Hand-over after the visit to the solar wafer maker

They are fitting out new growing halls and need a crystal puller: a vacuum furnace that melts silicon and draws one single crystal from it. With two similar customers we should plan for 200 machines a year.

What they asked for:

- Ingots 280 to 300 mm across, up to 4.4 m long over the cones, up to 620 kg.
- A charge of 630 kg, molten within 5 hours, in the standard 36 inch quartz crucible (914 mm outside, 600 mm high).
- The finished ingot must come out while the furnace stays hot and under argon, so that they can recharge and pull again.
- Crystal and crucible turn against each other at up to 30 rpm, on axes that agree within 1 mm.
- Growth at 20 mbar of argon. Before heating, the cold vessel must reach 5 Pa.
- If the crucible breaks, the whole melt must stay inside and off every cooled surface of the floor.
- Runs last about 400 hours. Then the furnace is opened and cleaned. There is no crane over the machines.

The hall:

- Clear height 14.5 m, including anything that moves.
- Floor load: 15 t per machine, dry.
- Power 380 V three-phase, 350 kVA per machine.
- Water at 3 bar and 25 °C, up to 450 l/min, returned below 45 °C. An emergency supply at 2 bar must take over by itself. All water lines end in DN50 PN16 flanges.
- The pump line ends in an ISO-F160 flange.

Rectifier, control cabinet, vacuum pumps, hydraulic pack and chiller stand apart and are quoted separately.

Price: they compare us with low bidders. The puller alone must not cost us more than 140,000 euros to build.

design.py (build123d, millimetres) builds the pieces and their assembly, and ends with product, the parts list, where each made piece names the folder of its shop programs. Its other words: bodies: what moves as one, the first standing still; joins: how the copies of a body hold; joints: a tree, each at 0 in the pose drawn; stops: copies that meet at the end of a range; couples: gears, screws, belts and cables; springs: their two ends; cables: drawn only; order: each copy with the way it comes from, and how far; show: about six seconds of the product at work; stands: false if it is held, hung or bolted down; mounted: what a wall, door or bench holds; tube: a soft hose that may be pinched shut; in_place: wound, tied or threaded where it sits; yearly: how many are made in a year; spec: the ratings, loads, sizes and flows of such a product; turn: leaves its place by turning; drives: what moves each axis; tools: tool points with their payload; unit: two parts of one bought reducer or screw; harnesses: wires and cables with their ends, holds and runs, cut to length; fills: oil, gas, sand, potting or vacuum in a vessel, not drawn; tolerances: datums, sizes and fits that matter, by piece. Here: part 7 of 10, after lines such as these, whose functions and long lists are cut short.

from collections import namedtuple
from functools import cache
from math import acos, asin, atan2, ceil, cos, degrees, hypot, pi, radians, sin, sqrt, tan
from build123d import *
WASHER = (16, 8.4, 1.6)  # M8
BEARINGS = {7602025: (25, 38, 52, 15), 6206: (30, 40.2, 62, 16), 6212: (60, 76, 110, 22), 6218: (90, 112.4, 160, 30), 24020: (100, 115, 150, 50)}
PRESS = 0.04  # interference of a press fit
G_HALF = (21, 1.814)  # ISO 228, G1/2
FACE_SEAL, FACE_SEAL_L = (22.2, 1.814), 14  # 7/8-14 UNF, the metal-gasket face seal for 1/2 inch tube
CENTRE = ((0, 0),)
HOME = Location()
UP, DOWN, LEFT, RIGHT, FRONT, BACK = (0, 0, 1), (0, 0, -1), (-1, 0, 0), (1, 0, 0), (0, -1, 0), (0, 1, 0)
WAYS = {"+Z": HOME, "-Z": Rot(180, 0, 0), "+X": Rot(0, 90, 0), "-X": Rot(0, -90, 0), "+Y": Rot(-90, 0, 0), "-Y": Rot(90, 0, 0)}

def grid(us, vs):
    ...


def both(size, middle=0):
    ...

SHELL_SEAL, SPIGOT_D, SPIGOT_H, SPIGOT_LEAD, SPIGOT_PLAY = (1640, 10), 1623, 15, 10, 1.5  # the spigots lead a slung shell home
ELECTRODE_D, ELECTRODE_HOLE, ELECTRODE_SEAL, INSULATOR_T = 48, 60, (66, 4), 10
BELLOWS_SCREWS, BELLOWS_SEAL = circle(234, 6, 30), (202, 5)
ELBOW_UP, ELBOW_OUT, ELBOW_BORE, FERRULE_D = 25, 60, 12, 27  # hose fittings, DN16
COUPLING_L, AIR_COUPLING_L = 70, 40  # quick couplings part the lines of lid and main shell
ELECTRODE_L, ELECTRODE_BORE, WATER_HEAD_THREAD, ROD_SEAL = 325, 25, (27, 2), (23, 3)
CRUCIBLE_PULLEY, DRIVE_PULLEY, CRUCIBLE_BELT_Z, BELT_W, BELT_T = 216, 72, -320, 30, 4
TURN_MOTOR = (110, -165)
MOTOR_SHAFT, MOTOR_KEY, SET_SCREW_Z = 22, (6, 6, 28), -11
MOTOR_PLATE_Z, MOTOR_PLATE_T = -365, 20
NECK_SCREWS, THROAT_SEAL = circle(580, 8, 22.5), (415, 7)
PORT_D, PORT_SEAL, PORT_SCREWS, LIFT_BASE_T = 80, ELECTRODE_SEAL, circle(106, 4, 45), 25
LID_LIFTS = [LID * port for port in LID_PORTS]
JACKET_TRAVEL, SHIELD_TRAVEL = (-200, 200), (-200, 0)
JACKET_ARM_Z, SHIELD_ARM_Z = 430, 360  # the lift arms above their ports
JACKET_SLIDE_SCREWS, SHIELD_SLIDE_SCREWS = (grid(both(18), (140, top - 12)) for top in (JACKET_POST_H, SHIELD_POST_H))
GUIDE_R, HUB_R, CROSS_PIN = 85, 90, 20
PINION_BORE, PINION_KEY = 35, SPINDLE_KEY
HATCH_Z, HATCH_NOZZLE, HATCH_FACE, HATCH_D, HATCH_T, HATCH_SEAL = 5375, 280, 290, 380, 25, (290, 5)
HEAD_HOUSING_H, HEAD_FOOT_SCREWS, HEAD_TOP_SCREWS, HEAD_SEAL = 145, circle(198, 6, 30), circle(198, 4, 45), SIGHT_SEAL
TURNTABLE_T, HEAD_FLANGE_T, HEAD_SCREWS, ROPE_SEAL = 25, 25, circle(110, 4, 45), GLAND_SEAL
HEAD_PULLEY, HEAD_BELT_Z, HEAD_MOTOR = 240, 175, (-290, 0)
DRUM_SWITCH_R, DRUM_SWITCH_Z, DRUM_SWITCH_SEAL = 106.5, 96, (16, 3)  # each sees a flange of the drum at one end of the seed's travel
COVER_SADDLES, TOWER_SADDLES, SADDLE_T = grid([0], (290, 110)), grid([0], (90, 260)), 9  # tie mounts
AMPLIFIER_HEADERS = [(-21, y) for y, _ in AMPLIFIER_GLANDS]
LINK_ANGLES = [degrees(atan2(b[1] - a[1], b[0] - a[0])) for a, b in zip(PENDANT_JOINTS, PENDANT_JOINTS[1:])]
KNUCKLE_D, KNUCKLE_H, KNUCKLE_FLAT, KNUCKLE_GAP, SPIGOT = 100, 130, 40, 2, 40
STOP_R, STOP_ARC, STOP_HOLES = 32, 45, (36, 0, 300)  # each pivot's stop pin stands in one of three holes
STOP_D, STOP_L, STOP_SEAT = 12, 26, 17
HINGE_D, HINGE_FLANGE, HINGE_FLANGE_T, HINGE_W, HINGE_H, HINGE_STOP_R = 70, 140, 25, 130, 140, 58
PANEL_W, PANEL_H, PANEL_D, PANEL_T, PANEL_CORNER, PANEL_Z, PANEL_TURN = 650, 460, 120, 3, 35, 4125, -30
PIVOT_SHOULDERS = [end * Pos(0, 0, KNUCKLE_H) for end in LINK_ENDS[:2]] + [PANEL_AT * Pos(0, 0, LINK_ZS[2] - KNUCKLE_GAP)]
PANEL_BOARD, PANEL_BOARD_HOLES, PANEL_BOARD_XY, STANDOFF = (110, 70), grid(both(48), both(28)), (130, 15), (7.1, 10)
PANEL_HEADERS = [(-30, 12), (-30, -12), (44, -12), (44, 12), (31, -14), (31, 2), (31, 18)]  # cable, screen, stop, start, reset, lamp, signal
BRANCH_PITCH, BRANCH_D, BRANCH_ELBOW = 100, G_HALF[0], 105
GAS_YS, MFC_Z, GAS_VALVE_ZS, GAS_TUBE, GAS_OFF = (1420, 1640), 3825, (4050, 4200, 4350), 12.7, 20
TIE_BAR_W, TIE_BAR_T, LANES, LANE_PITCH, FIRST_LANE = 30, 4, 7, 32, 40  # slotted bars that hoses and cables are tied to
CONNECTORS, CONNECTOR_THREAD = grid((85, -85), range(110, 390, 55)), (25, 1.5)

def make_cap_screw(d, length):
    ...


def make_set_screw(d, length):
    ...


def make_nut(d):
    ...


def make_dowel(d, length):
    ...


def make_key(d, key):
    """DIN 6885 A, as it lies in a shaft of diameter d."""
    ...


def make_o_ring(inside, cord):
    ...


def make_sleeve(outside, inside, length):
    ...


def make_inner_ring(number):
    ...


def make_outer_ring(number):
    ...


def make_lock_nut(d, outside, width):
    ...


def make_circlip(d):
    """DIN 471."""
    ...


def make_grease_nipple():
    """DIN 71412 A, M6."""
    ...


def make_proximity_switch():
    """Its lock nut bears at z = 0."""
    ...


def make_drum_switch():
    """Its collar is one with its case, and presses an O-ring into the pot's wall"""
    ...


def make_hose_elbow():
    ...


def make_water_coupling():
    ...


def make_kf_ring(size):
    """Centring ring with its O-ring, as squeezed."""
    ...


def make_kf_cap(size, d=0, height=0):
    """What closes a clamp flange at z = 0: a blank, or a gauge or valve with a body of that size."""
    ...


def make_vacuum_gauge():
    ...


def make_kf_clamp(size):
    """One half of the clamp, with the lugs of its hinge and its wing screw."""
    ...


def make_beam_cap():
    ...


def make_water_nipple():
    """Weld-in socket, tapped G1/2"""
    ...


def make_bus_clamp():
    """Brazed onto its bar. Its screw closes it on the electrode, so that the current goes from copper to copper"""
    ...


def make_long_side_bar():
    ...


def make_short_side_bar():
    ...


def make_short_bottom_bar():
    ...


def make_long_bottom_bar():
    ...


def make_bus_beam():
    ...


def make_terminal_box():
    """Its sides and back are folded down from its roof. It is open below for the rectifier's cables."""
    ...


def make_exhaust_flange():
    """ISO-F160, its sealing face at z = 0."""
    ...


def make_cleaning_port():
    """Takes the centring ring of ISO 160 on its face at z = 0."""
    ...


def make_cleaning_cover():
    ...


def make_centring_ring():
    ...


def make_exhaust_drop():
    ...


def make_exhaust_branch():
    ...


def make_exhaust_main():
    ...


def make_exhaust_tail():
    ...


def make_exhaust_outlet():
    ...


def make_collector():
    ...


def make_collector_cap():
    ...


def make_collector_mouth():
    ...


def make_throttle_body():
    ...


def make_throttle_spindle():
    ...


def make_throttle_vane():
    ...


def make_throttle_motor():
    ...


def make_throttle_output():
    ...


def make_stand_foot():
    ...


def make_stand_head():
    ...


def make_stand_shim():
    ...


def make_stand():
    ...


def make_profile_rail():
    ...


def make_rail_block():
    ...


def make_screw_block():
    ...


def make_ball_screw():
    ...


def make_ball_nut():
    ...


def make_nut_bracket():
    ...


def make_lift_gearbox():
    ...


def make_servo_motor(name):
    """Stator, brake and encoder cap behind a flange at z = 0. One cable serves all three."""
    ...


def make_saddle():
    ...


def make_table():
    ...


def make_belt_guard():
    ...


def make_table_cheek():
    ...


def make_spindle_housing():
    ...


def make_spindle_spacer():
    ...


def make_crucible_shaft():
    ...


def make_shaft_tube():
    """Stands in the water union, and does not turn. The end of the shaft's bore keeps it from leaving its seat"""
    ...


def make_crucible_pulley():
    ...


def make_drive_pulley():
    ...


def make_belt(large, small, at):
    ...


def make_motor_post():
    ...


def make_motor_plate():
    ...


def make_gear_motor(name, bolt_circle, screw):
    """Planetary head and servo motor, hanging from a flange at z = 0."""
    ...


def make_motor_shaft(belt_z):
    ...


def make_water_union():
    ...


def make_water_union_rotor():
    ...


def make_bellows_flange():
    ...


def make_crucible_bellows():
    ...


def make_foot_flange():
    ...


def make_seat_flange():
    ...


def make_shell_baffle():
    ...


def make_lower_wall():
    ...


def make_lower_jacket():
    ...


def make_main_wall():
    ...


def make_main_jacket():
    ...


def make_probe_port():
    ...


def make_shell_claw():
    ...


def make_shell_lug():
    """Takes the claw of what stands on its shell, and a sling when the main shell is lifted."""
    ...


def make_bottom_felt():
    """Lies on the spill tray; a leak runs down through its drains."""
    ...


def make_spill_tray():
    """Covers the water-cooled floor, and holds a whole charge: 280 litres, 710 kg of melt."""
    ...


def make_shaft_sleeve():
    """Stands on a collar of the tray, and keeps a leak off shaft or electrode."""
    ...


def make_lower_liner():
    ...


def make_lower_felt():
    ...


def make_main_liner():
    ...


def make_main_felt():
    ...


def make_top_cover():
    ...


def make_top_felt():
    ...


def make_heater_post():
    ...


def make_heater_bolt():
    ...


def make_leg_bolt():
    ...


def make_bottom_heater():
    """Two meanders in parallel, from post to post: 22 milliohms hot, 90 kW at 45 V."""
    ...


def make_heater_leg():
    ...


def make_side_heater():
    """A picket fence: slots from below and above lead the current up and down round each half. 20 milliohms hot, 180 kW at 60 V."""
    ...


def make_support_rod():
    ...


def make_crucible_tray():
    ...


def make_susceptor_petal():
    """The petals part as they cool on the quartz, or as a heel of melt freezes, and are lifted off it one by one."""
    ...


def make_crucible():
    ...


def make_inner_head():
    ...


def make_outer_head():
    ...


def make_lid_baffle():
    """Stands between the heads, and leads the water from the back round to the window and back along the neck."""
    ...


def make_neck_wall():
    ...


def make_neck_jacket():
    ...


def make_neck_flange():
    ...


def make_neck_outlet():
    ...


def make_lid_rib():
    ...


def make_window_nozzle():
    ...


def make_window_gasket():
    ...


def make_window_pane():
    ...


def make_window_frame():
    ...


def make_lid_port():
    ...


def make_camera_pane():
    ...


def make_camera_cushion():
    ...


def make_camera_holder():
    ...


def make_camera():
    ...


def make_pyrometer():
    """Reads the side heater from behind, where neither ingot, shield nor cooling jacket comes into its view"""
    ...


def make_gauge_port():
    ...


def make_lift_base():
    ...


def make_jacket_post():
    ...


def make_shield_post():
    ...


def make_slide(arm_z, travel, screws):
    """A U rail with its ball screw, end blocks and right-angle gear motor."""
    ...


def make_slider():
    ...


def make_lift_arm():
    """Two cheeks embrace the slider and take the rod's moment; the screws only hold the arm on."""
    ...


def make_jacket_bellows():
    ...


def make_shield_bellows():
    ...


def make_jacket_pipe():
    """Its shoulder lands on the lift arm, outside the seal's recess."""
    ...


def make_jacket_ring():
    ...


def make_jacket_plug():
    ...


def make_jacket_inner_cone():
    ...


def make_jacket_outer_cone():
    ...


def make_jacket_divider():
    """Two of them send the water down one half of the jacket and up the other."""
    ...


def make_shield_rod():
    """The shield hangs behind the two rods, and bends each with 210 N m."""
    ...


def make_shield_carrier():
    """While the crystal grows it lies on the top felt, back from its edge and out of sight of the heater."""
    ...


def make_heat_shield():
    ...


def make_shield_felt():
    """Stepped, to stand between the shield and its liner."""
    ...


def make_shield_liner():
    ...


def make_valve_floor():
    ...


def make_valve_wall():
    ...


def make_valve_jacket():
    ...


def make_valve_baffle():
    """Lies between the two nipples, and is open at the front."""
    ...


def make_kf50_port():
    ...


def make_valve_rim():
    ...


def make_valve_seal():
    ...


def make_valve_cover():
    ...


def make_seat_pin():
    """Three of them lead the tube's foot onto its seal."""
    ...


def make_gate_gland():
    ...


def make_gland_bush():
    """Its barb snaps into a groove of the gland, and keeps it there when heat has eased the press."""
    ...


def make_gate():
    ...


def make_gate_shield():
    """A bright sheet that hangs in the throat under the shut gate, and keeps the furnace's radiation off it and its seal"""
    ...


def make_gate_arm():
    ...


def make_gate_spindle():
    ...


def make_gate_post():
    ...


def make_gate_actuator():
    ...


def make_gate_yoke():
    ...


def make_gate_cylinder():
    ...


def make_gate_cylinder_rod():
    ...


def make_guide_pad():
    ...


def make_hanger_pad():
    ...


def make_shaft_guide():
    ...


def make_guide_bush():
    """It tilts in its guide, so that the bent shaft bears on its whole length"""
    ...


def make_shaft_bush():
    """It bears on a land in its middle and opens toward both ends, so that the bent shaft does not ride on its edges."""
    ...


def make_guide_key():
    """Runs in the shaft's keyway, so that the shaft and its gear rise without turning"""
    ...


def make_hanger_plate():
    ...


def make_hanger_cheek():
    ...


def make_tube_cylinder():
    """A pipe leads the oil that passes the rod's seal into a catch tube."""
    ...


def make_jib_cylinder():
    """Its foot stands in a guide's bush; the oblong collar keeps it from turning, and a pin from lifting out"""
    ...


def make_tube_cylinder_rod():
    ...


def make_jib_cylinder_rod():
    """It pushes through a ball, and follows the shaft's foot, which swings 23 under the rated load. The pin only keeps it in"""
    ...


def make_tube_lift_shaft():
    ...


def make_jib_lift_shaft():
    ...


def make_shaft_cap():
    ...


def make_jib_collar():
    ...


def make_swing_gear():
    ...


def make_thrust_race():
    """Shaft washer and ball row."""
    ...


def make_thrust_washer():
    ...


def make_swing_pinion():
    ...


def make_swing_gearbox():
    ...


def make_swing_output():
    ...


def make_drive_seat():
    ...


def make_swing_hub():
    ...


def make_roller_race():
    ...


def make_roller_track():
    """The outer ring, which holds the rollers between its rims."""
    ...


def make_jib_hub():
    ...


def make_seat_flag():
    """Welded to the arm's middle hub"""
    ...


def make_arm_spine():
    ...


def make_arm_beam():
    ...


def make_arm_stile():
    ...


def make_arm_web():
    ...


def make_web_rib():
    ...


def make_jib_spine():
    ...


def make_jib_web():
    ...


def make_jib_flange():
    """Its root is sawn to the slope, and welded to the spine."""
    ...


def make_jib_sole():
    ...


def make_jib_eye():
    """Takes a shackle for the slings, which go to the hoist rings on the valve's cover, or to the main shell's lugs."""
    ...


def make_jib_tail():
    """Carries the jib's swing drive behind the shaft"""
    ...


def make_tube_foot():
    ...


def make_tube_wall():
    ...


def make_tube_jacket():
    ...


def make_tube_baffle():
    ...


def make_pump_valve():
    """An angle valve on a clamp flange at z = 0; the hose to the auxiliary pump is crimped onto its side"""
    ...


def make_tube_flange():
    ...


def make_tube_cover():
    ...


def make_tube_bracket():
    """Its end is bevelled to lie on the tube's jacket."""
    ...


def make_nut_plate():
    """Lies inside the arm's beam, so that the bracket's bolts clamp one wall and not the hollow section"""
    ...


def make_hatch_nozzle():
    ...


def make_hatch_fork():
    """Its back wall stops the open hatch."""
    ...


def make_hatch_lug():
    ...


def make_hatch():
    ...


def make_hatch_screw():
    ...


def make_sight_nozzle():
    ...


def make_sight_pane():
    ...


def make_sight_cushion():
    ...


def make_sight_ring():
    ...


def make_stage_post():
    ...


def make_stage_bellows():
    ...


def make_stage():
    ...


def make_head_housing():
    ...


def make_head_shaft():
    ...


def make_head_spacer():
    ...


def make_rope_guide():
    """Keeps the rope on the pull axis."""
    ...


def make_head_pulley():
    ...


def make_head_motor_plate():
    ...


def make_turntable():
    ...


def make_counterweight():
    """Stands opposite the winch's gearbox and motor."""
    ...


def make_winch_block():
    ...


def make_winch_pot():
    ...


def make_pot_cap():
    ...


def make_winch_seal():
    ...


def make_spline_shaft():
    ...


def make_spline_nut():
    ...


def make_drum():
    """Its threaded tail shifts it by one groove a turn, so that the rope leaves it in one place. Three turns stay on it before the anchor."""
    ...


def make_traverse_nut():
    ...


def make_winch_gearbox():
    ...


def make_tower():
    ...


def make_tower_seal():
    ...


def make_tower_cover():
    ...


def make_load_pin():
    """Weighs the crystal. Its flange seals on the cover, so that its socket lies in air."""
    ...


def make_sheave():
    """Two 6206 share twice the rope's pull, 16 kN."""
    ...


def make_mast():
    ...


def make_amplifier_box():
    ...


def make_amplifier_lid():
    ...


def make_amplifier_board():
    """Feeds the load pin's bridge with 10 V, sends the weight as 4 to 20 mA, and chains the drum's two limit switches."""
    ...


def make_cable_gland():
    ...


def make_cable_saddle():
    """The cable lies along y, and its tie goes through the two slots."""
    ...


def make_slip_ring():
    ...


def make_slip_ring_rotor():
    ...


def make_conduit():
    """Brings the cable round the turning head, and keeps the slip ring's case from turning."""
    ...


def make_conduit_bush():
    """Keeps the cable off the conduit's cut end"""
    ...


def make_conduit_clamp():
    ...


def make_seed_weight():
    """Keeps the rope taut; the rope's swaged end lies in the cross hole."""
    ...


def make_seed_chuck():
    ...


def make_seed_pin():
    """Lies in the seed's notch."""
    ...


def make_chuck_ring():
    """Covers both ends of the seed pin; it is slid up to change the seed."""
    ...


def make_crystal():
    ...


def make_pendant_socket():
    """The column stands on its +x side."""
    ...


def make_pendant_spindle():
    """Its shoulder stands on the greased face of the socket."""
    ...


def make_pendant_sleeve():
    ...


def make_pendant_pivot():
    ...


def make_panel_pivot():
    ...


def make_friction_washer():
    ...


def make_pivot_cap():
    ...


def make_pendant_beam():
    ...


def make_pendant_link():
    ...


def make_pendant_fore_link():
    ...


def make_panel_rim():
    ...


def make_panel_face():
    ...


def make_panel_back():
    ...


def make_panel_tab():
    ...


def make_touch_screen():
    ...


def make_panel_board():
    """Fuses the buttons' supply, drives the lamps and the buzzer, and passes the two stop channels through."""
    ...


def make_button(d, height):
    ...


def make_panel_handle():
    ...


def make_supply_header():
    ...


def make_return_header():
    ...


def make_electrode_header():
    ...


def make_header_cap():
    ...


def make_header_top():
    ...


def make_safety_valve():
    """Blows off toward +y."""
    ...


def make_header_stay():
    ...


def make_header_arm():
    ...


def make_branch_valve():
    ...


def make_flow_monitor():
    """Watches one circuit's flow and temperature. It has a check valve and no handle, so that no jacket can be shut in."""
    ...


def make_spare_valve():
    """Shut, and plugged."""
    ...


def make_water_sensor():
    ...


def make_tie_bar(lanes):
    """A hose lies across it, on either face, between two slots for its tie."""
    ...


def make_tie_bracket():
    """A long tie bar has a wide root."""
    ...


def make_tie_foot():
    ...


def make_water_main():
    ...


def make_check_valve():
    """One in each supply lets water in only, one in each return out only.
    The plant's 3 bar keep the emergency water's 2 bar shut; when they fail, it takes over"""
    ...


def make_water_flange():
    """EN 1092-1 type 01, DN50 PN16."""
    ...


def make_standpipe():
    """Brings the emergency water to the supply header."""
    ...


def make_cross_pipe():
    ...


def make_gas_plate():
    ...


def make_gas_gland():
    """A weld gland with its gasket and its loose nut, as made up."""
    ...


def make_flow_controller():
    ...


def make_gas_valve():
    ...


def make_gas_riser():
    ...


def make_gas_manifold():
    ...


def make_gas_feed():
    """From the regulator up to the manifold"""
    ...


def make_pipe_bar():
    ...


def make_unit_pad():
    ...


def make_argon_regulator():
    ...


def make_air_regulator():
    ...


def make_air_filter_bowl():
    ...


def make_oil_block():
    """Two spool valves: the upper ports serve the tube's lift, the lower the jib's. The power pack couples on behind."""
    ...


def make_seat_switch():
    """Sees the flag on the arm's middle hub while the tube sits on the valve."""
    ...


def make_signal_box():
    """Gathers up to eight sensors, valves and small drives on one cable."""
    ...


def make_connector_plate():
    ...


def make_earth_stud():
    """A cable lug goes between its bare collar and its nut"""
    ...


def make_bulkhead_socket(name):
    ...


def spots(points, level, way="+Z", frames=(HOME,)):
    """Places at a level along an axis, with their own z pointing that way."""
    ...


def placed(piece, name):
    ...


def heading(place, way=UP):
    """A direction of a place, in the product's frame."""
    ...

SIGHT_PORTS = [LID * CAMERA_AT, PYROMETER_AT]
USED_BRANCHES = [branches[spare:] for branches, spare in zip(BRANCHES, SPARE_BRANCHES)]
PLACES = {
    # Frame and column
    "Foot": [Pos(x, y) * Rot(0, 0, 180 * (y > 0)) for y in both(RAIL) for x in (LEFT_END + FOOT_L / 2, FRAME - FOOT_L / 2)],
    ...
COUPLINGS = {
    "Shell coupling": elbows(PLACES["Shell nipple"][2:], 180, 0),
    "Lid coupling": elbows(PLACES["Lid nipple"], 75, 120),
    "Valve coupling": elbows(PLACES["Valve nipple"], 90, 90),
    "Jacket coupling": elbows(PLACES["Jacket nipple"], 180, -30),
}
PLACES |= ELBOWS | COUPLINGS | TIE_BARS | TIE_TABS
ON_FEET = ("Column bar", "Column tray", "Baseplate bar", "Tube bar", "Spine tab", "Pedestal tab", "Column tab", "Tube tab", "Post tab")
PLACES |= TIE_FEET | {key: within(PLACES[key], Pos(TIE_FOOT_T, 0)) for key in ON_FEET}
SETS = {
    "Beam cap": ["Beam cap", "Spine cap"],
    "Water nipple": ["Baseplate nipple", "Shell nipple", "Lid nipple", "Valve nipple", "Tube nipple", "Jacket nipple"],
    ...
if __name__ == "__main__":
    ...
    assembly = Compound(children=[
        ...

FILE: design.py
        *placed(make_bus_clamp(), "Bus clamp"),  # Bus clamp
        *placed(make_long_side_bar(), "Long side bar"),  # Long side bar
        *placed(make_short_side_bar(), "Short side bar"),  # Short side bar
        *placed(make_short_bottom_bar(), "Short bottom bar"),  # Short bottom bar
        *placed(make_long_bottom_bar(), "Long bottom bar"),  # Long bottom bar
        *placed(make_bus_beam(), "Bus beam"),  # Bus beam
        *placed(make_terminal_box(), "Terminal box"),  # Terminal box
        *placed(make_exhaust_flange(), "Exhaust flange"),  # Exhaust flange
        *placed(make_centring_ring(), "Centring ring"),  # Centring ring
        *placed(make_exhaust_drop(), "Exhaust drop"),  # Exhaust drop
        *placed(make_exhaust_branch(), "Exhaust branch"),  # Exhaust branch
        *placed(make_exhaust_main(), "Exhaust main"),  # Exhaust main
        *placed(make_exhaust_tail(), "Exhaust tail"),  # Exhaust tail
        *placed(make_exhaust_outlet(), "Exhaust outlet"),  # Exhaust outlet
        *placed(make_collector(), "Collector"),  # Collector
        *placed(make_collector_cap(), "Collector cap"),  # Collector cap
        *placed(make_collector_mouth(), "Collector mouth"),  # Collector mouth
        *placed(make_cleaning_port(), "Cleaning port"),  # Cleaning port
        *placed(make_cleaning_cover(), "Cleaning cover"),  # Cleaning cover
        *placed(make_throttle_body(), "Throttle body"),  # Throttle body
        *placed(make_throttle_spindle(), "Throttle spindle"),  # Throttle spindle
        *placed(make_throttle_vane(), "Throttle vane"),  # Throttle vane
        *placed(make_throttle_motor(), "Throttle motor"),  # Throttle motor
        *placed(make_throttle_output(), "Throttle output"),  # Throttle output
        *placed(make_stand_foot(), "Stand foot"),  # Stand foot
        *placed(make_stand_head(), "Stand head"),  # Stand head
        *placed(make_stand_shim(), "Stand shim"),  # Stand shim
        *placed(make_stand(), "Stand"),  # Stand
        *placed(make_profile_rail(), "Profile rail"),  # Profile rail
        *placed(make_rail_block(), "Rail block"),  # Rail block
        *placed(make_screw_block(), "Screw block"),  # Screw block
        *placed(make_ball_screw(), "Ball screw"),  # Ball screw
        *placed(make_ball_nut(), "Ball nut"),  # Ball nut
        *placed(make_nut_bracket(), "Nut bracket"),  # Nut bracket
        *placed(make_lift_gearbox(), "Lift gearbox"),  # Lift gearbox
        *placed(make_sleeve(40, BEARINGS[7602025][0] - PRESS / 2, 90), "Lift output"),  # Lift output
        *placed(make_saddle(), "Saddle"),  # Saddle
        *placed(make_table(), "Table"),  # Table
        *placed(make_table_cheek(), "Table cheek"),  # Table cheek
        *placed(make_spindle_housing(), "Spindle housing"),  # Spindle housing
        *placed(make_sleeve(170, 100.1, 80), "Crucible seal"),  # Crucible seal
        *placed(make_outer_ring(6218), "Spindle bearing outer"),  # Spindle bearing outer
        *placed(make_inner_ring(6218), "Spindle bearing inner"),  # Spindle bearing inner
        *placed(make_spindle_spacer(), "Spindle spacer"),  # Spindle spacer
        *placed(make_crucible_shaft(), "Crucible shaft"),  # Crucible shaft
        *placed(make_shaft_tube(), "Shaft tube"),  # Shaft tube
        *placed(make_crucible_pulley(), "Crucible pulley"),  # Crucible pulley
        *placed(make_lock_nut(90, 120, 16), "Spindle nut"),  # Spindle nut
        *placed(make_drive_pulley(), "Drive pulley"),  # Drive pulley
        *placed(make_belt(CRUCIBLE_PULLEY, DRIVE_PULLEY, TURN_MOTOR), "Crucible belt"),  # Crucible belt
        *placed(make_belt_guard(), "Belt guard"),  # Belt guard
        *placed(make_motor_post(), "Motor post"),  # Motor post
        *placed(make_motor_plate(), "Motor plate"),  # Motor plate
        *placed(make_gear_motor("Crucible motor", 130, 8), "Crucible motor"),  # Crucible motor
        *placed(make_motor_shaft(CRUCIBLE_BELT_Z - MOTOR_PLATE_Z), "Crucible motor shaft"),  # Crucible motor shaft
        *placed(make_water_union(), "Water union"),  # Water union
        *placed(make_water_union_rotor(), "Water union rotor"),  # Water union rotor
        *placed(make_bellows_flange(), "Bellows flange"),  # Bellows flange
        *placed(make_crucible_bellows(), "Crucible bellows"),  # Crucible bellows
        *placed(make_foot_flange(), "Foot flange"),  # Foot flange
        *placed(make_seat_flange(), "Seat flange"),  # Seat flange
        *placed(make_o_ring(*SHELL_SEAL), "Shell seal"),  # Shell seal
        *placed(make_lower_wall(), "Lower wall"),  # Lower wall
        *placed(make_lower_jacket(), "Lower jacket"),  # Lower jacket
        *placed(make_main_wall(), "Main wall"),  # Main wall
        *placed(make_main_jacket(), "Main jacket"),  # Main jacket
        *placed(make_shell_baffle(), "Shell baffle"),  # Shell baffle
        *placed(make_probe_port(), "Probe port"),  # Probe port
        *placed(make_kf_ring(25), "Probe ring"),  # Probe ring
        *placed(make_kf_cap(25), "Probe blank"),  # Probe blank
        *placed(make_kf_clamp(25), "Probe clamp"),  # Probe clamp
        *placed(make_shell_lug(), "Shell lug"),  # Shell lug
        *placed(make_bottom_felt(), "Bottom felt"),  # Bottom felt
        *placed(make_spill_tray(), "Spill tray"),  # Spill tray
        *placed(make_shaft_sleeve(), "Shaft sleeve"),  # Shaft sleeve
        *placed(make_lower_liner(), "Lower liner"),  # Lower liner
        *placed(make_lower_felt(), "Lower felt"),  # Lower felt
        *placed(make_main_liner(), "Main liner"),  # Main liner
        *placed(make_main_felt(), "Main felt"),  # Main felt
        *placed(make_top_cover(), "Top cover"),  # Top cover
        *placed(make_top_felt(), "Top felt"),  # Top felt
        *placed(make_heater_post(), "Heater post"),  # Heater post
        *placed(make_heater_bolt(), "Heater bolt"),  # Heater bolt
        *placed(make_leg_bolt(), "Leg bolt"),  # Leg bolt
        *placed(make_bottom_heater(), "Bottom heater"),  # Bottom heater
        *placed(make_heater_leg(), "Heater leg"),  # Heater leg
        *placed(make_side_heater(), "Side heater"),  # Side heater
        *placed(make_support_rod(), "Support rod"),  # Support rod
        *placed(make_crucible_tray(), "Crucible tray"),  # Crucible tray
        *placed(make_susceptor_petal(), "Susceptor petal"),  # Susceptor petal
        *placed(make_crucible(), "Crucible"),  # Crucible
        *placed(make_inner_head(), "Inner head"),  # Inner head
        *placed(make_outer_head(), "Outer head"),  # Outer head
        *placed(make_lid_baffle(), "Lid baffle"),  # Lid baffle
        *placed(make_neck_wall(), "Neck wall"),  # Neck wall
        *placed(make_neck_jacket(), "Neck jacket"),  # Neck jacket
        *placed(make_neck_flange(), "Neck flange"),  # Neck flange
        *placed(make_neck_outlet(), "Neck outlet"),  # Neck outlet
        *placed(make_lid_rib(), "Lid rib"),  # Lid rib
        *placed(make_window_nozzle(), "Window nozzle"),  # Window nozzle
        *placed(make_window_gasket(), "Window gasket"),  # Window gasket
        *placed(make_window_pane(), "Window pane"),  # Window pane
        *placed(make_window_frame(), "Window frame"),  # Window frame
        *placed(make_lid_port(), "Lid port"),  # Lid port
        *placed(make_camera_pane(), "Camera pane"),  # Camera pane
        *placed(make_camera_cushion(), "Camera cushion"),  # Camera cushion
        *placed(make_camera_holder(), "Camera holder"),  # Camera holder
        *placed(make_camera(), "Camera"),  # Camera
        *placed(make_pyrometer(), "Pyrometer"),  # Pyrometer
        *placed(make_gauge_port(), "Gauge port"),  # Gauge port
        *placed(make_kf_ring(50), "Gauge ring"),  # Gauge ring
        *placed(make_kf_clamp(50), "Gauge clamp"),  # Gauge clamp
        *placed(make_vacuum_gauge(), "Vacuum gauge"),  # Vacuum gauge
        *placed(make_kf_cap(50, 60, 40), "Relief valve"),  # Relief valve
        *placed(make_lift_base(), "Lift base"),  # Lift base
        *placed(make_jacket_post(), "Jacket post"),  # Jacket post
        *placed(make_shield_post(), "Shield post"),  # Shield post
        *placed(make_slide(JACKET_ARM_Z, JACKET_TRAVEL, JACKET_SLIDE_SCREWS), "Jacket slide"),  # Jacket slide
        *placed(make_slide(SHIELD_ARM_Z, SHIELD_TRAVEL, SHIELD_SLIDE_SCREWS), "Shield slide"),  # Shield slide
        *placed(make_slider(), "Jacket slider"),  # Jacket slider
        *placed(make_slider(), "Shield slider"),  # Shield slider
        *placed(make_lift_arm(), "Lift arm"),  # Lift arm
        *placed(make_o_ring(*ROD_SEAL), "Rod seal"),  # Rod seal
        *placed(make_jacket_bellows(), "Jacket bellows"),  # Jacket bellows
        *placed(make_shield_bellows(), "Shield bellows"),  # Shield bellows
        *placed(make_jacket_pipe(), "Jacket pipe"),  # Jacket pipe
        *placed(make_jacket_ring(), "Jacket ring"),  # Jacket ring
        *placed(make_jacket_plug(), "Jacket plug"),  # Jacket plug
        *placed(make_jacket_inner_cone(), "Jacket inner cone"),  # Jacket inner cone
        *placed(make_jacket_outer_cone(), "Jacket outer cone"),  # Jacket outer cone
        *placed(make_jacket_divider(), "Jacket divider"),  # Jacket divider
        *placed(make_shield_rod(), "Shield rod"),  # Shield rod
        *placed(make_shield_carrier(), "Shield carrier"),  # Shield carrier
        *placed(make_heat_shield(), "Heat shield"),  # Heat shield
        *placed(make_shield_felt(), "Shield felt"),  # Shield felt
        *placed(make_shield_liner(), "Shield liner"),  # Shield liner
        *placed(make_o_ring(*THROAT_SEAL), "Throat seal"),  # Throat seal
        *placed(make_valve_floor(), "Valve floor"),  # Valve floor
        *placed(make_valve_wall(), "Valve wall"),  # Valve wall
        *placed(make_valve_jacket(), "Valve jacket"),  # Valve jacket
        *placed(make_valve_baffle(), "Valve baffle"),  # Valve baffle
        *placed(make_valve_rim(), "Valve rim"),  # Valve rim
        *placed(make_valve_seal(), "Valve seal"),  # Valve seal
        *placed(make_valve_cover(), "Valve cover"),  # Valve cover
        *placed(make_seat_pin(), "Seat pin"),  # Seat pin
        *placed(make_gate_gland(), "Gate gland"),  # Gate gland
        *placed(make_gland_bush(), "Gland bush"),  # Gland bush
        *placed(make_gate(), "Gate"),  # Gate
        *placed(make_gate_shield(), "Gate shield"),  # Gate shield
        *placed(make_gate_arm(), "Gate arm"),  # Gate arm
        *placed(make_gate_spindle(), "Gate spindle"),  # Gate spindle

        *placed(make_gate_post(), "Gate post"),  # Gate post
        *placed(make_gate_actuator(), "Gate actuator"),  # Gate actuator
        *placed(make_sleeve(50, 30 - PRESS / 2, 90), "Gate actuator hub"),  # Gate actuator hub
        *placed(make_gate_yoke(), "Gate yoke"),  # Gate yoke
        *placed(make_gate_cylinder(), "Gate cylinder"),  # Gate cylinder
        *placed(make_gate_cylinder_rod(), "Gate cylinder rod"),  # Gate cylinder rod
        *placed(make_guide_pad(), "Guide pad"),  # Guide pad
        *placed(make_hanger_pad(), "Hanger pad"),  # Hanger pad
        *placed(make_shaft_guide(), "Lower guide"),  # Lower guide
        *placed(make_shaft_guide(), "Upper guide"),  # Upper guide
        *placed(make_guide_bush(), "Guide bush"),  # Guide bush
        *placed(make_shaft_bush(), "Shaft bush"),  # Shaft bush
        *placed(make_roller_track(), "Jib bearing outer"),  # Jib bearing outer
        *placed(make_roller_race(), "Jib bearing inner"),  # Jib bearing inner
        *placed(make_grease_nipple(), "Grease nipple"),  # Grease nipple
        *placed(make_guide_key(), "Guide key"),  # Guide key
        *placed(make_hanger_plate(), "Hanger plate"),  # Hanger plate
        *placed(make_hanger_cheek(), "Hanger cheek"),  # Hanger cheek
        *placed(make_tube_cylinder(), "Tube cylinder"),  # Tube cylinder
        *placed(make_tube_cylinder_rod(), "Tube cylinder rod"),  # Tube cylinder rod
        *placed(make_jib_cylinder(), "Jib cylinder"),  # Jib cylinder
        *placed(make_jib_cylinder_rod(), "Jib cylinder rod"),  # Jib cylinder rod
        *placed(make_tube_lift_shaft(), "Tube lift shaft"),  # Tube lift shaft
        *placed(make_jib_lift_shaft(), "Jib lift shaft"),  # Jib lift shaft
        *placed(make_shaft_cap(), "Shaft cap"),  # Shaft cap
        *placed(make_jib_collar(), "Jib collar"),  # Jib collar
        *placed(make_swing_gear(), "Swing gear"),  # Swing gear
        *placed(make_dowel(CROSS_PIN, 130), "Shaft pin"),  # Shaft pin
        *placed(make_thrust_race(), "Thrust race"),  # Thrust race
        *placed(make_thrust_washer(), "Thrust washer"),  # Thrust washer
        *placed(make_swing_pinion(), "Swing pinion"),  # Swing pinion
        *placed(make_swing_gearbox(), "Swing gearbox"),  # Swing gearbox
        *placed(make_swing_output(), "Swing output"),  # Swing output
        *placed(make_key(PINION_BORE, PINION_KEY), "Shaft key"),  # Shaft key
        *placed(make_drive_seat(), "Drive seat"),  # Drive seat
        *placed(make_swing_hub(), "Thrust hub"),  # Thrust hub
        *placed(make_swing_hub(), "Swing hub"),  # Swing hub
        *placed(make_jib_hub(), "Jib hub"),  # Jib hub
        *placed(make_seat_flag(), "Seat flag"),  # Seat flag
        *placed(make_arm_spine(), "Arm spine"),  # Arm spine
        *placed(make_arm_beam(), "Arm beam"),  # Arm beam
        *placed(make_arm_stile(), "Arm stile"),  # Arm stile
        *placed(make_arm_web(), "Arm web"),  # Arm web
        *placed(make_web_rib(), "Web rib"),  # Web rib
        *placed(make_jib_spine(), "Jib spine"),  # Jib spine
        *placed(make_jib_web(), "Jib web"),  # Jib web
        *placed(make_jib_flange(), "Jib flange"),  # Jib flange
        *placed(make_jib_sole(), "Jib sole"),  # Jib sole
        *placed(make_jib_eye(), "Jib eye"),  # Jib eye
        *placed(make_jib_tail(), "Jib tail"),  # Jib tail
        *placed(make_tube_foot(), "Tube foot"),  # Tube foot
        *placed(make_tube_wall(), "Tube wall"),  # Tube wall
        *placed(make_tube_jacket(), "Tube jacket"),  # Tube jacket
        *placed(make_tube_baffle(), "Tube baffle"),  # Tube baffle
        *placed(make_pump_valve(), "Pump valve"),  # Pump valve
        *placed(make_tube_flange(), "Tube flange"),  # Tube flange
        *placed(make_tube_cover(), "Tube cover"),  # Tube cover
        *placed(make_tube_bracket(), "Tube bracket"),  # Tube bracket
        *placed(make_nut_plate(), "Nut plate"),  # Nut plate
        *placed(make_hatch_nozzle(), "Hatch nozzle"),  # Hatch nozzle
        *placed(make_o_ring(*HATCH_SEAL), "Hatch seal"),  # Hatch seal
        *placed(make_hatch_fork(), "Hatch fork"),  # Hatch fork
        *placed(make_dowel(12, 140), "Hatch pin"),  # Hatch pin
        *placed(make_hatch_lug(), "Hatch lug"),  # Hatch lug
        *placed(make_hatch(), "Hatch"),  # Hatch
        *placed(make_hatch_screw(), "Hatch screw"),  # Hatch screw
        *placed(make_sight_nozzle(), "Sight nozzle"),  # Sight nozzle
        *placed(make_sight_pane(), "Sight pane"),  # Sight pane
        *placed(make_sight_cushion(), "Sight cushion"),  # Sight cushion
        *placed(make_sight_ring(), "Sight ring"),  # Sight ring
        *placed(make_stage_post(), "Stage post"),  # Stage post
        *placed(make_stage_bellows(), "Stage bellows"),  # Stage bellows
        *placed(make_stage(), "Stage"),  # Stage
        *placed(make_head_housing(), "Head housing"),  # Head housing
        *placed(make_sleeve(120, 50.1, 50), "Head seal"),  # Head seal
        *placed(make_outer_ring(6212), "Head bearing outer"),  # Head bearing outer
        *placed(make_inner_ring(6212), "Head bearing inner"),  # Head bearing inner
        *placed(make_head_spacer(), "Head spacer"),  # Head spacer
        *placed(make_lock_nut(60, 80, 11), "Head nut"),  # Head nut
        *placed(make_head_shaft(), "Head shaft"),  # Head shaft
        *placed(make_rope_guide(), "Rope guide"),  # Rope guide
        *placed(make_head_pulley(), "Head pulley"),  # Head pulley
        *placed(make_head_motor_plate(), "Head motor plate"),  # Head motor plate
        *placed(make_gear_motor("Head motor", 75, 6), "Head motor"),  # Head motor
        *placed(make_motor_shaft(HEAD_BELT_Z - HEAD_HOUSING_H), "Head motor shaft"),  # Head motor shaft
        *placed(make_belt(HEAD_PULLEY, DRIVE_PULLEY, HEAD_MOTOR), "Head belt"),  # Head belt
        *placed(make_turntable(), "Turntable"),  # Turntable
        *placed(make_counterweight(), "Counterweight"),  # Counterweight
        *placed(make_winch_block(), "Winch block"),  # Winch block
        *placed(make_winch_pot(), "Winch pot"),  # Winch pot
        *placed(make_pot_cap(), "Pot cap"),  # Pot cap
        *placed(make_winch_seal(), "Winch seal"),  # Winch seal
        *placed(make_outer_ring(6206), "Winch bearing outer"),  # Winch bearing outer
        *placed(make_inner_ring(6206), "Winch bearing inner"),  # Winch bearing inner
        *placed(make_spline_shaft(), "Spline shaft"),  # Spline shaft
        *placed(make_spline_nut(), "Spline nut"),  # Spline nut
        *placed(make_drum(), "Drum"),  # Drum
        *placed(make_drum_switch(), "Drum switch"),  # Drum switch
        *placed(make_traverse_nut(), "Traverse nut"),  # Traverse nut
        *placed(make_winch_gearbox(), "Winch gearbox"),  # Winch gearbox
        *placed(make_servo_motor("Winch motor"), "Winch motor"),  # Winch motor
        *placed(make_sleeve(50, BEARINGS[6206][0] - PRESS / 2, 102), "Winch output"),  # Winch output
        *placed(make_tower(), "Tower"),  # Tower
        *placed(make_tower_seal(), "Tower seal"),  # Tower seal
        *placed(make_tower_cover(), "Tower cover"),  # Tower cover
        *placed(make_load_pin(), "Load pin"),  # Load pin
        *placed(make_sheave(), "Sheave"),  # Sheave
        *placed(make_mast(), "Mast"),  # Mast
        *placed(make_amplifier_box(), "Amplifier box"),  # Amplifier box
        *placed(make_amplifier_board(), "Amplifier board"),  # Amplifier board
        *placed(make_amplifier_lid(), "Amplifier lid"),  # Amplifier lid
        *placed(make_cable_gland(), "Cable gland"),  # Cable gland
        *placed(make_cable_saddle(), "Cable saddle"),  # Cable saddle
        *placed(make_slip_ring(), "Slip ring"),  # Slip ring
        *placed(make_slip_ring_rotor(), "Slip ring rotor"),  # Slip ring rotor
        *placed(make_conduit(), "Conduit"),  # Conduit
        *placed(make_conduit_clamp(), "Conduit clamp"),  # Conduit clamp
        *placed(make_conduit_bush(), "Conduit bush"),  # Conduit bush
        *placed(make_seed_weight(), "Seed weight"),  # Seed weight
        *placed(make_seed_chuck(), "Seed chuck"),  # Seed chuck
        *placed(make_seed_pin(), "Seed pin"),  # Seed pin
        *placed(make_chuck_ring(), "Chuck ring"),  # Chuck ring
        *placed(make_crystal(), "Crystal"),  # Crystal
        *placed(make_pendant_socket(), "Pendant socket"),  # Pendant socket
        *placed(make_pendant_spindle(), "Pendant spindle"),  # Pendant spindle
        *placed(make_circlip(HINGE_D), "Hinge circlip"),  # Hinge circlip
        *placed(make_pendant_sleeve(), "Pendant sleeve"),  # Pendant sleeve
        *placed(make_pendant_pivot(), "Pendant pivot"),  # Pendant pivot
        *placed(make_panel_pivot(), "Panel pivot"),  # Panel pivot
        *placed(make_friction_washer(), "Friction washer"),  # Friction washer
        *placed(make_dowel(STOP_D, STOP_L), "Stop pin"),  # Stop pin
        *placed(make_pivot_cap(), "Pivot cap"),  # Pivot cap
        *placed(make_circlip(SPIGOT), "Circlip"),  # Circlip
        *placed(make_pendant_beam(), "Pendant beam"),  # Pendant beam
        *placed(make_pendant_link(), "Pendant link"),  # Pendant link
        *placed(make_pendant_fore_link(), "Pendant fore link"),  # Pendant fore link
        *placed(make_panel_rim(), "Panel rim"),  # Panel rim
        *placed(make_panel_face(), "Panel face"),  # Panel face
        *placed(make_panel_back(), "Panel back"),  # Panel back
        *placed(make_panel_tab(), "Panel tab"),  # Panel tab
        *placed(make_sleeve(STANDOFF[0], 4, STANDOFF[1]), "Standoff"),  # Standoff
        *placed(make_panel_board(), "Panel board"),  # Panel board
        *placed(make_touch_screen(), "Touch screen"),  # Touch screen
        *placed(make_button(30, 12), "Power lamp"),  # Power lamp
        *placed(make_button(40, 24), "Reset button"),  # Reset button
        *placed(make_button(30, 14), "Start button"),  # Start button
        *placed(make_button(40, 30), "Stop button"),  # Stop button
        *placed(make_button(70, 130), "Signal lamp"),  # Signal lamp
        *placed(make_sleeve(30, 22, 8), "Button nut"),  # Button nut
        *placed(make_panel_handle(), "Panel handle"),  # Panel handle
        *placed(make_supply_header(), "Supply header"),  # Supply header
        *placed(make_return_header(), "Return header"),  # Return header
        *placed(make_electrode_header(), "Electrode header"),  # Electrode header
        *placed(make_header_top(), "Header top"),  # Header top
        *placed(make_safety_valve(), "Safety valve"),  # Safety valve
        *placed(make_header_stay(), "Header stay"),  # Header stay
        *placed(make_header_arm(), "Header arm"),  # Header arm
        *placed(make_branch_valve(), "Branch valve"),  # Branch valve
        *placed(make_flow_monitor(), "Flow monitor"),  # Flow monitor
        *placed(make_spare_valve(), "Spare valve"),  # Spare valve
        *placed(make_water_sensor(), "Water sensor"),  # Water sensor
        *placed(make_water_main(), "Water main"),  # Water main
        *placed(make_check_valve(), "Check valve"),  # Check valve
        *placed(make_water_flange(), "Water flange"),  # Water flange
        *placed(make_standpipe(), "Standpipe"),  # Standpipe
        *placed(make_cross_pipe(), "Cross pipe"),  # Cross pipe
        *placed(make_gas_plate(), "Gas plate"),  # Gas plate
        *placed(make_flow_controller(), "Flow controller"),  # Flow controller
        *placed(make_gas_valve(), "Gas valve"),  # Gas valve
        *placed(make_gas_gland(), "Gas gland"),  # Gas gland
        *placed(make_gas_riser(), "Gas riser"),  # Gas riser
        *placed(make_gas_manifold(), "Gas manifold"),  # Gas manifold
        *placed(make_gas_feed(), "Gas feed"),  # Gas feed
        *placed(make_pipe_bar(), "Pipe bar"),  # Pipe bar
        *placed(make_unit_pad(), "Unit pad"),  # Unit pad
        *placed(make_argon_regulator(), "Argon regulator"),  # Argon regulator
        *placed(make_air_regulator(), "Air regulator"),  # Air regulator
        *placed(make_air_filter_bowl(), "Air filter bowl"),  # Air filter bowl
        *placed(make_seat_switch(), "Seat switch"),  # Seat switch
        *placed(make_oil_block(), "Oil block"),  # Oil block
        *placed(make_signal_box(), "Signal box"),  # Signal box
        *placed(make_connector_plate(), "Connector plate"),  # Connector plate
        *placed(make_bulkhead_socket("Bulkhead socket"), "Bulkhead socket"),  # Bulkhead socket
        *placed(make_bulkhead_socket("Power socket"), "Power socket"),  # Power socket
        *placed(make_earth_stud(), "Earth stud"),  # Earth stud
        *placed(make_beam_cap(), "Beam cap"),  # Beam cap
        *placed(make_water_nipple(), "Water nipple"),  # Water nipple
        *placed(make_hose_elbow(), "Hose elbow"),  # Hose elbow
        *placed(make_water_coupling(), "Water coupling"),  # Water coupling
        *placed(make_tie_bracket(), "Tie bar"),  # Tie bar
        *placed(make_tie_bar(1), "Tie tab"),  # Tie tab
        *placed(make_tie_foot(), "Tie foot"),  # Tie foot
        *placed(make_kf50_port(), "KF50 port"),  # KF50 port
        *placed(make_proximity_switch(), "Proximity switch"),  # Proximity switch
        *placed(make_key(MOTOR_SHAFT, MOTOR_KEY), "Motor key"),  # Motor key
        *placed(make_shell_claw(), "Claw"),  # Claw
        *placed(make_header_cap(), "Header cap"),  # Header cap
        *placed(make_nut(24), "Nut M24"),  # Nut M24
        *placed(make_sleeve(*WASHER), "Washer M8"),  # Washer M8
        *placed(make_o_ring(*DRUM_SWITCH_SEAL), "O-ring 16x3"),  # O-ring 16x3
        *placed(make_o_ring(*ROPE_SEAL), "O-ring 40x4"),  # O-ring 40x4
        *placed(make_o_ring(*ELECTRODE_SEAL), "O-ring 66x4"),  # O-ring 66x4
        *placed(make_o_ring(*HEAD_SEAL), "O-ring 135x4"),  # O-ring 135x4
        *placed(make_o_ring(*BELLOWS_SEAL), "O-ring 202x5"),  # O-ring 202x5
        *placed(make_set_screw(6, 10), "Set screw M6x10"),  # Set screw M6x10
        *placed(make_outer_ring(7602025), "Screw bearing outer"),  # Screw bearing outer
        *placed(make_inner_ring(7602025), "Screw bearing inner"),  # Screw bearing inner
        *placed(make_cap_screw(4, 10), "Screw M4x10"),  # Screw M4x10
        *placed(make_cap_screw(6, 14), "Screw M6x14"),  # Screw M6x14
        *placed(make_cap_screw(6, 25), "Screw M6x25"),  # Screw M6x25
        *placed(make_cap_screw(8, 25), "Screw M8x25"),  # Screw M8x25
        *placed(make_cap_screw(8, 40), "Screw M8x40"),  # Screw M8x40
        *placed(make_cap_screw(8, 100), "Screw M8x100"),  # Screw M8x100
        *placed(make_cap_screw(10, 35), "Screw M10x35"),  # Screw M10x35
        *placed(make_cap_screw(12, 55), "Screw M12x55"),  # Screw M12x55
        *placed(make_cap_screw(12, 110), "Screw M12x110"),  # Screw M12x110
        *placed(make_cap_screw(16, 40), "Screw M16x40"),  # Screw M16x40
        *placed(make_cap_screw(16, 55), "Screw M16x55"),  # Screw M16x55
    ])


# ---- The product

S235, S355, C45 = "mild steel S235", "structural steel S355", "steel C45"
SS304, SS316, ALU = "stainless steel 304L", "stainless steel 316L", "aluminium 6061-T6"
BRONZE, COPPER, GRAPHITE, QUARTZ, PTFE, MOLY = "bronze CuSn12", "copper", "graphite", "quartz glass", "PTFE", "molybdenum"
SS310, BRASS, LAMINATE, FKM = "stainless steel 310", "brass C360", "phenolic laminate", "rubber FKM"
FELT = "ceramic fibre board"
BLACK, GREY, SILVER = "#202020 paint", "#b4b4b2 paint", "#c4c8d0 paint"
VESSEL = "#b7b7b7 paint"  # the water jackets' matt outside
BRIGHT, CHROME, ANODISED, BLACK_ANODISED = "stainless steel", "chrome", "aluminium", "black anodised aluminium"
CARBON, DARK_FELT, WHITE = "#3a3a3c plastic", "#57534e plastic", "white plastic"


def made(folder, material, finish, **more):
    return {"folder": folder, "material": material, "finish": finish, **more}


def bought(name, finish=None, grams=None, **more):
    return {"bought": name, **({"finish": finish, "material": "steel", "grams": grams} if finish else {}), **more}


def o_ring(inside, cord):
    return {"bought": f"ORING {inside}x{cord}", "material": FKM}


def threads(d, pitch, a, b, at=CENTRE, axis="Z", male=False):
    """Threads that run from a to b along an axis of the piece."""
    ends = zip(spots(at, a, "+" + axis), spots(at, b, "+" + axis))
    return [{"male": male, "d": d, "pitch": pitch, "from": point(p), "to": point(q)} for p, q in ends]


def face_seal_threads(z):
    return [thread for a in (z, -z - FACE_SEAL_L) for thread in threads(*FACE_SEAL, a, a + FACE_SEAL_L, [(-GAS_OFF, 0)], male=True)]


def point(place, *offset):
    return list((place * Pos(*offset) if offset else place).position)


def nth(key, k):
    """The name of a set's copy number k."""
    piece, keys = next(((piece, keys) for piece, keys in SETS.items() if key in keys), (key, [key]))
    return f"{piece}-{k + sum(len(PLACES[before]) for before in keys[:keys.index(key)])}"


def each(*keys):
    return [nth(key, k + 1) for key in keys for k in range(len(PLACES[key]))]


def some(key, *numbers):
    return [nth(key, k) for k in numbers]


def join(how, name, other, which=None):
    """Joins the copies of two pieces: shared out evenly in their order, or to the other's copy numbers in which (0: none)."""
    ours, theirs = each(name), each(other)
    if which:
        return [[a, theirs[k - 1], how] for a, k in zip(ours, which) if k]
    n = max(len(ours), len(theirs))
    return [[ours[k * len(ours) // n], theirs[k * len(theirs) // n], how] for k in range(n)]


def put(names, way, travel, only=None):
    """One step: the copies of a piece, or of the parts of a unit, come from one side of the product."""
    names = [names] if isinstance(names, str) else names
    return [{"put": [nth(name, k) for name in names for k in only] if only else each(*names), "from": way, "travel": travel}]


def fit(names, travel, way=UP, only=None):
    """Steps in which each copy comes from a side of its own: a screw from its head's."""
    sides = {}
    for k, place in enumerate(PLACES[names if isinstance(names, str) else names[0]], 1):
        if not only or k in only:
            sides.setdefault(heading(place, way), []).append(k)
    return [step for side, copies in sides.items() for step in put(names, side, travel, copies)]


def fit_bars(*keys):
    """Tie bars, each after its foot if it has one."""
    return [step for key in keys for step in (fit(f"{key} foot", 50) if key in ON_FEET else []) + fit(key, 50, RIGHT)]


def fit_port_screws(*ports):
    """They are brought in sideways, under the flanges of those ports."""
    screws = zip(each("Port screw"), PLACES["Port screw"], grid(enumerate(LID_LIFTS + SIGHT_PORTS, 1), PORT_SCREWS))
    return [{"put": [copy], "path": [heading(place, (0, 0, 37)), heading(port, (15, 0.4 * y, 0)), heading(port, (250, 0, 0))]}
            for copy, place, ((k, port), (_, y)) in screws if k in ports]


def fit_sight(k, instrument):
    """Closes the camera's port (1) or the pyrometer's (2)."""
    return [step for name in ("Camera pane", "Camera cushion", "Camera holder") for step in fit(name, 200, only=[k])] + fit(instrument, 200)


def singly(steps):
    """The same steps, copy by copy."""
    return [{**step, "put": [copy]} for step in steps for copy in step["put"]]


def along(names, *path):
    """One step of several moves, listed from the place outward."""
    return [{"put": each(*([names] if isinstance(names, str) else names)), "path": path}]


def group(name, way, travel, *steps, then=None):
    """A sub-assembly that is built aside and brought in; then is a second move of its way, further out."""
    moves = {"path": [[travel * v for v in way], then]} if then else {"from": way, "travel": travel}
    return [{"group": name, "steps": list(steps)}, {"put": ["@" + name], **moves}]


def joint(name, kind, on, moves, at, axis, travel=None, **more):
    return {"name": name, "type": kind, "on": on, "moves": moves, "at": at, "axis": axis, **({"range": travel} if travel else {}), **more}


def stop(name, at, *between):
    return {"joint": name, "at": at, "between": between}


def drive(name, case, output, rated, peak, speed, brake=True):
    return {"joint": name, "by": [case, output], "rated": rated, "peak": peak, "speed": speed, "brake": brake}


LIFT_DRIVE = "servo worm gear motor 75:1, 230 V 400 W, with brake, hollow shaft and shrink disc"
SCREW_BEARING = "axial angular contact ball bearing 7602025, 25 x 52 x 15, 22 kN, sealed"
JIB_BEARING = "spherical roller bearing 24020, 100 x 150 x 50, sealed, with grease groove, 415 kN static"
TURN_DRIVE = "servo planetary gear motor 25:1, 230 V 750 W"
JACKET_SLIDE = "ball screw slide 60 x 400 stroke, lead 5, two blocks, with braked gear motor 24 V 60 W"
SHIELD_SLIDE = "ball screw slide 60 x 200 stroke, lead 5, two blocks, with braked gear motor 24 V 60 W"
GATE_ACTUATOR = "pneumatic rotary actuator 20 N m, hollow shaft 30 with shrink disc, guide bushes, quick coupling, 5/2 valve 24 V 2 W and reed switches"
GATE_CYLINDER = "pneumatic cylinder 63 x 15, with rod lock, 5/2 valve 24 V 2 W and reed switches"
SWING_DRIVE = "flat helical gear motor 1200:1, 24 V 60 W, with brake and cam limit switches"
ROPE_EXIT = point(PLACES["Rope guide"][0])
HEAD_DRIVE = "servo planetary gear motor 25:1, 230 V 400 W"
WINCH_DRIVE = "servo gear motor, planetary and worm 1500:1, 230 V 750 W, with brake, hollow shaft and shrink disc"
BUTTON_THREAD = threads(22, 1, -45, 0, male=True)
BRANCH_THREAD = threads(*G_HALF, -12, 0, male=True)
BULKHEAD_THREAD = threads(*CONNECTOR_THREAD, -8, 0, male=True)
SHEET_ALU = "aluminium 5052-H32"
BUS_BARS = ("Long side bar", "Short side bar", "Short bottom bar", "Long bottom bar")
PIVOT_MIDDLES = (LINK_ANGLES[0] - LINK_ANGLES[1] + STOP_HOLES[0], LINK_ANGLES[1] - LINK_ANGLES[2] + STOP_HOLES[1],
                 LINK_ANGLES[2] + 360 - PANEL_TURN - STOP_HOLES[2])
PIVOTS = list(zip(("pendant shoulder", "pendant elbow", "panel turn"), PIVOT_SHOULDERS, [both(STOP_ARC, middle) for middle in PIVOT_MIDDLES]))
PENDANT_BODIES = ("pendant beam", "link", "fore link", "panel")

# ---- Hoses: they run behind the vessel, the column and the arm
WATER, ARGON = {"kind": "black rubber water hose DN16", "d": 23}, {"kind": "black braided PTFE argon hose DN10", "d": 13}
OIL, AIR = {"kind": "black hydraulic hose DN8", "d": 15}, {"kind": "black PU air hose", "d": 10}
VACUUM = {"kind": "black wire-reinforced vacuum hose DN25", "d": 32}
PLUGS = {"fitting": (0, 0), "lead": (0, 0), "screw": (0, 0), "M12": (40, 15), "M23": (64, 28)}  # length and diameter
BOARD_HEADERS = {"Amplifier board": AMPLIFIER_HEADERS, "Panel board": PANEL_HEADERS}
LAST_UNIT = each("Unit screw")[-1]


def mouth(key, k, place=HOME, off=2.1):
    """A hose's end, on the rim of the mouth that lies at that place of a set's copy."""
    place = PLACES[key][k - 1] * place
    return {"on": nth(key, k), "by": "fitting", "at": point(place, off, 0, 0), "out": heading(place)}


def elbow(key, k, z=ELBOW_UP):
    return mouth(key, k, Pos(0, ELBOW_OUT, z + COUPLING_L * (key in COUPLINGS)) * WAYS["+Y"])


def branch(header, k):
    """The branches of the supply (0), return (1) and electrode (2) headers count from the top."""
    top = sum(map(len, USED_BRANCHES[bool(header):header + 1]))
    return elbow("Flow monitor" if header else "Branch valve", top + 1 - k, BRANCH_ELBOW)


Tie = namedtuple("Tie", "key k lane")


def ties(key, lane, *numbers):
    """Ties in one lane of a set's bars; lanes count from the root, and are negative on a bar's back."""
    return [Tie(key, k, lane) for k in numbers or [1]]


def tie(key, k, lane, d):
    bar, off = PLACES[key][k - 1], (TIE_BAR_T + d) / 2 * lane / abs(lane)
    if key == "Cable gland":
        return {"by": nth(key, k), "at": point(bar, 0, 0, 7), "along": heading(bar)}
    at = (0, 8.5, SADDLE_T + d / 2) if key == "Cable saddle" else (FIRST_LANE + LANE_PITCH * (abs(lane) - 1), 0, off)
    return {"tie": nth(key, k), "at": point(bar, *at), "along": heading(bar, BACK)}


def leaves(end):
    """Where a cable leaves its plug, and which way."""
    if board := end.get("board", "")[:-2]:
        return Vector(point(PLACES[board][0], *BOARD_HEADERS[board][int(end["ref"][1:]) - 1], 15)), Vector(UP)
    (length, d), at, out = PLUGS[end["by"].split()[0]], Vector(end["at"]), Vector(end["out"])
    if "exit" in end:
        return at + out * (length - d / 2) + Vector(end["exit"]) * d / 2, Vector(end["exit"])
    return at + out * length, out


def free_run(points, first, last):
    """The length of a smooth way through points, and the points that the fitter leads it by."""
    curve, leads = Edge.make_spline(points, [first, last]), 2 * len(points)
    return [ceil(curve.length), *[[round(v) for v in curve @ (k / leads)] for k in range(1, leads)]]


def close_run(points, first, last):
    """The same in close quarters, bend by bend."""
    ways = [first, *[((q - p).normalized() + (r - q).normalized()).normalized() for p, q, r in zip(points, points[1:], points[2:])], last]
    bends = [Edge.make_bezier(p, p + u * 0.36 * (q - p).length, q - v * 0.36 * (q - p).length, q) for p, q, u, v in zip(points, points[1:], ways, ways[1:])]
    leads = [[round(v, 1) for v in bend @ t] for bend in bends for t in (0.5, 1)[bend.length < 30:]]
    return [ceil(sum(bend.length for bend in bends)), *leads[:-1]]


def harness(name, *lines, after=None, run=free_run):
    """Each line is a kind of hose or cable, an end, the ties and points that it is led through, and its other end. Lines may share ties."""
    shared = {stop: [kind["d"] for kind, *way in lines if stop in way] for line in lines for stop in line if isinstance(stop, Tie)}
    labels = {stop: f"t{k}" for k, stop in enumerate(shared, 1)}
    holds = {labels[stop]: tie(*stop, hypot(*sizes) * (1.2 if sizes[1:] else 1)) for stop, sizes in shared.items()}
    ends, runs, cables = {}, {}, []
    for n, (kind, first, *way, last) in enumerate(lines, 1):
        names = [f"a{n}", *(labels.get(tuple(stop)) for stop in way), f"b{n}"]
        (start, out), (finish, back) = leaves(first), leaves(last)
        points = [start, *(Vector(holds[label]["at"] if label else stop) for label, stop in zip(names[1:], way)), finish]
        courses = {0: out}
        for k in (k for k, label in enumerate(names) if label in holds):
            onward, lane = (points[k] - points[k - 1]).normalized() + (points[k + 1] - points[k]).normalized(), Vector(holds[names[k]]["along"])
            courses[k] = lane if onward.dot(lane) > 0 else -lane
        courses[len(way) + 1] = -back
        for a, b in zip(courses, list(courses)[1:]):
            runs.setdefault((names[a], names[b]), run(points[a:b + 1], courses[a], courses[b]))
        ends |= {names[0]: first, names[-1]: last}
        cables.append({**kind, "from": names[0], "to": names[-1]})
    return {"name": name, "ends": ends, "holds": holds, "runs": [[a, *between, b] for (a, b), between in runs.items()], "cables": cables,
            **({"after": after} if after else {})}


def hose(name, *line, after=None):
    return harness(name, line, after=after)


def from_supply(lane):
    """From the supply header onto the mid rail."""
    return branch(0, 8 - lane), (-860, 770, 1210 + 44 * lane), *ties("Rail comb", lane)


def to_return(lane):
    """From the back of the mid rail to the return header."""
    return *ties("Rear tray", lane, 2), (1020, 1215 + 14 * lane, 1595 - 80 * lane), branch(1, lane - 1)


def shell_supply(name, lane, *way):
    return hose(f"{name} supply", WATER, *from_supply(lane), *ties("Rear tray", lane, 1, 2), *ties("Deck bar", -lane - 2), *way)
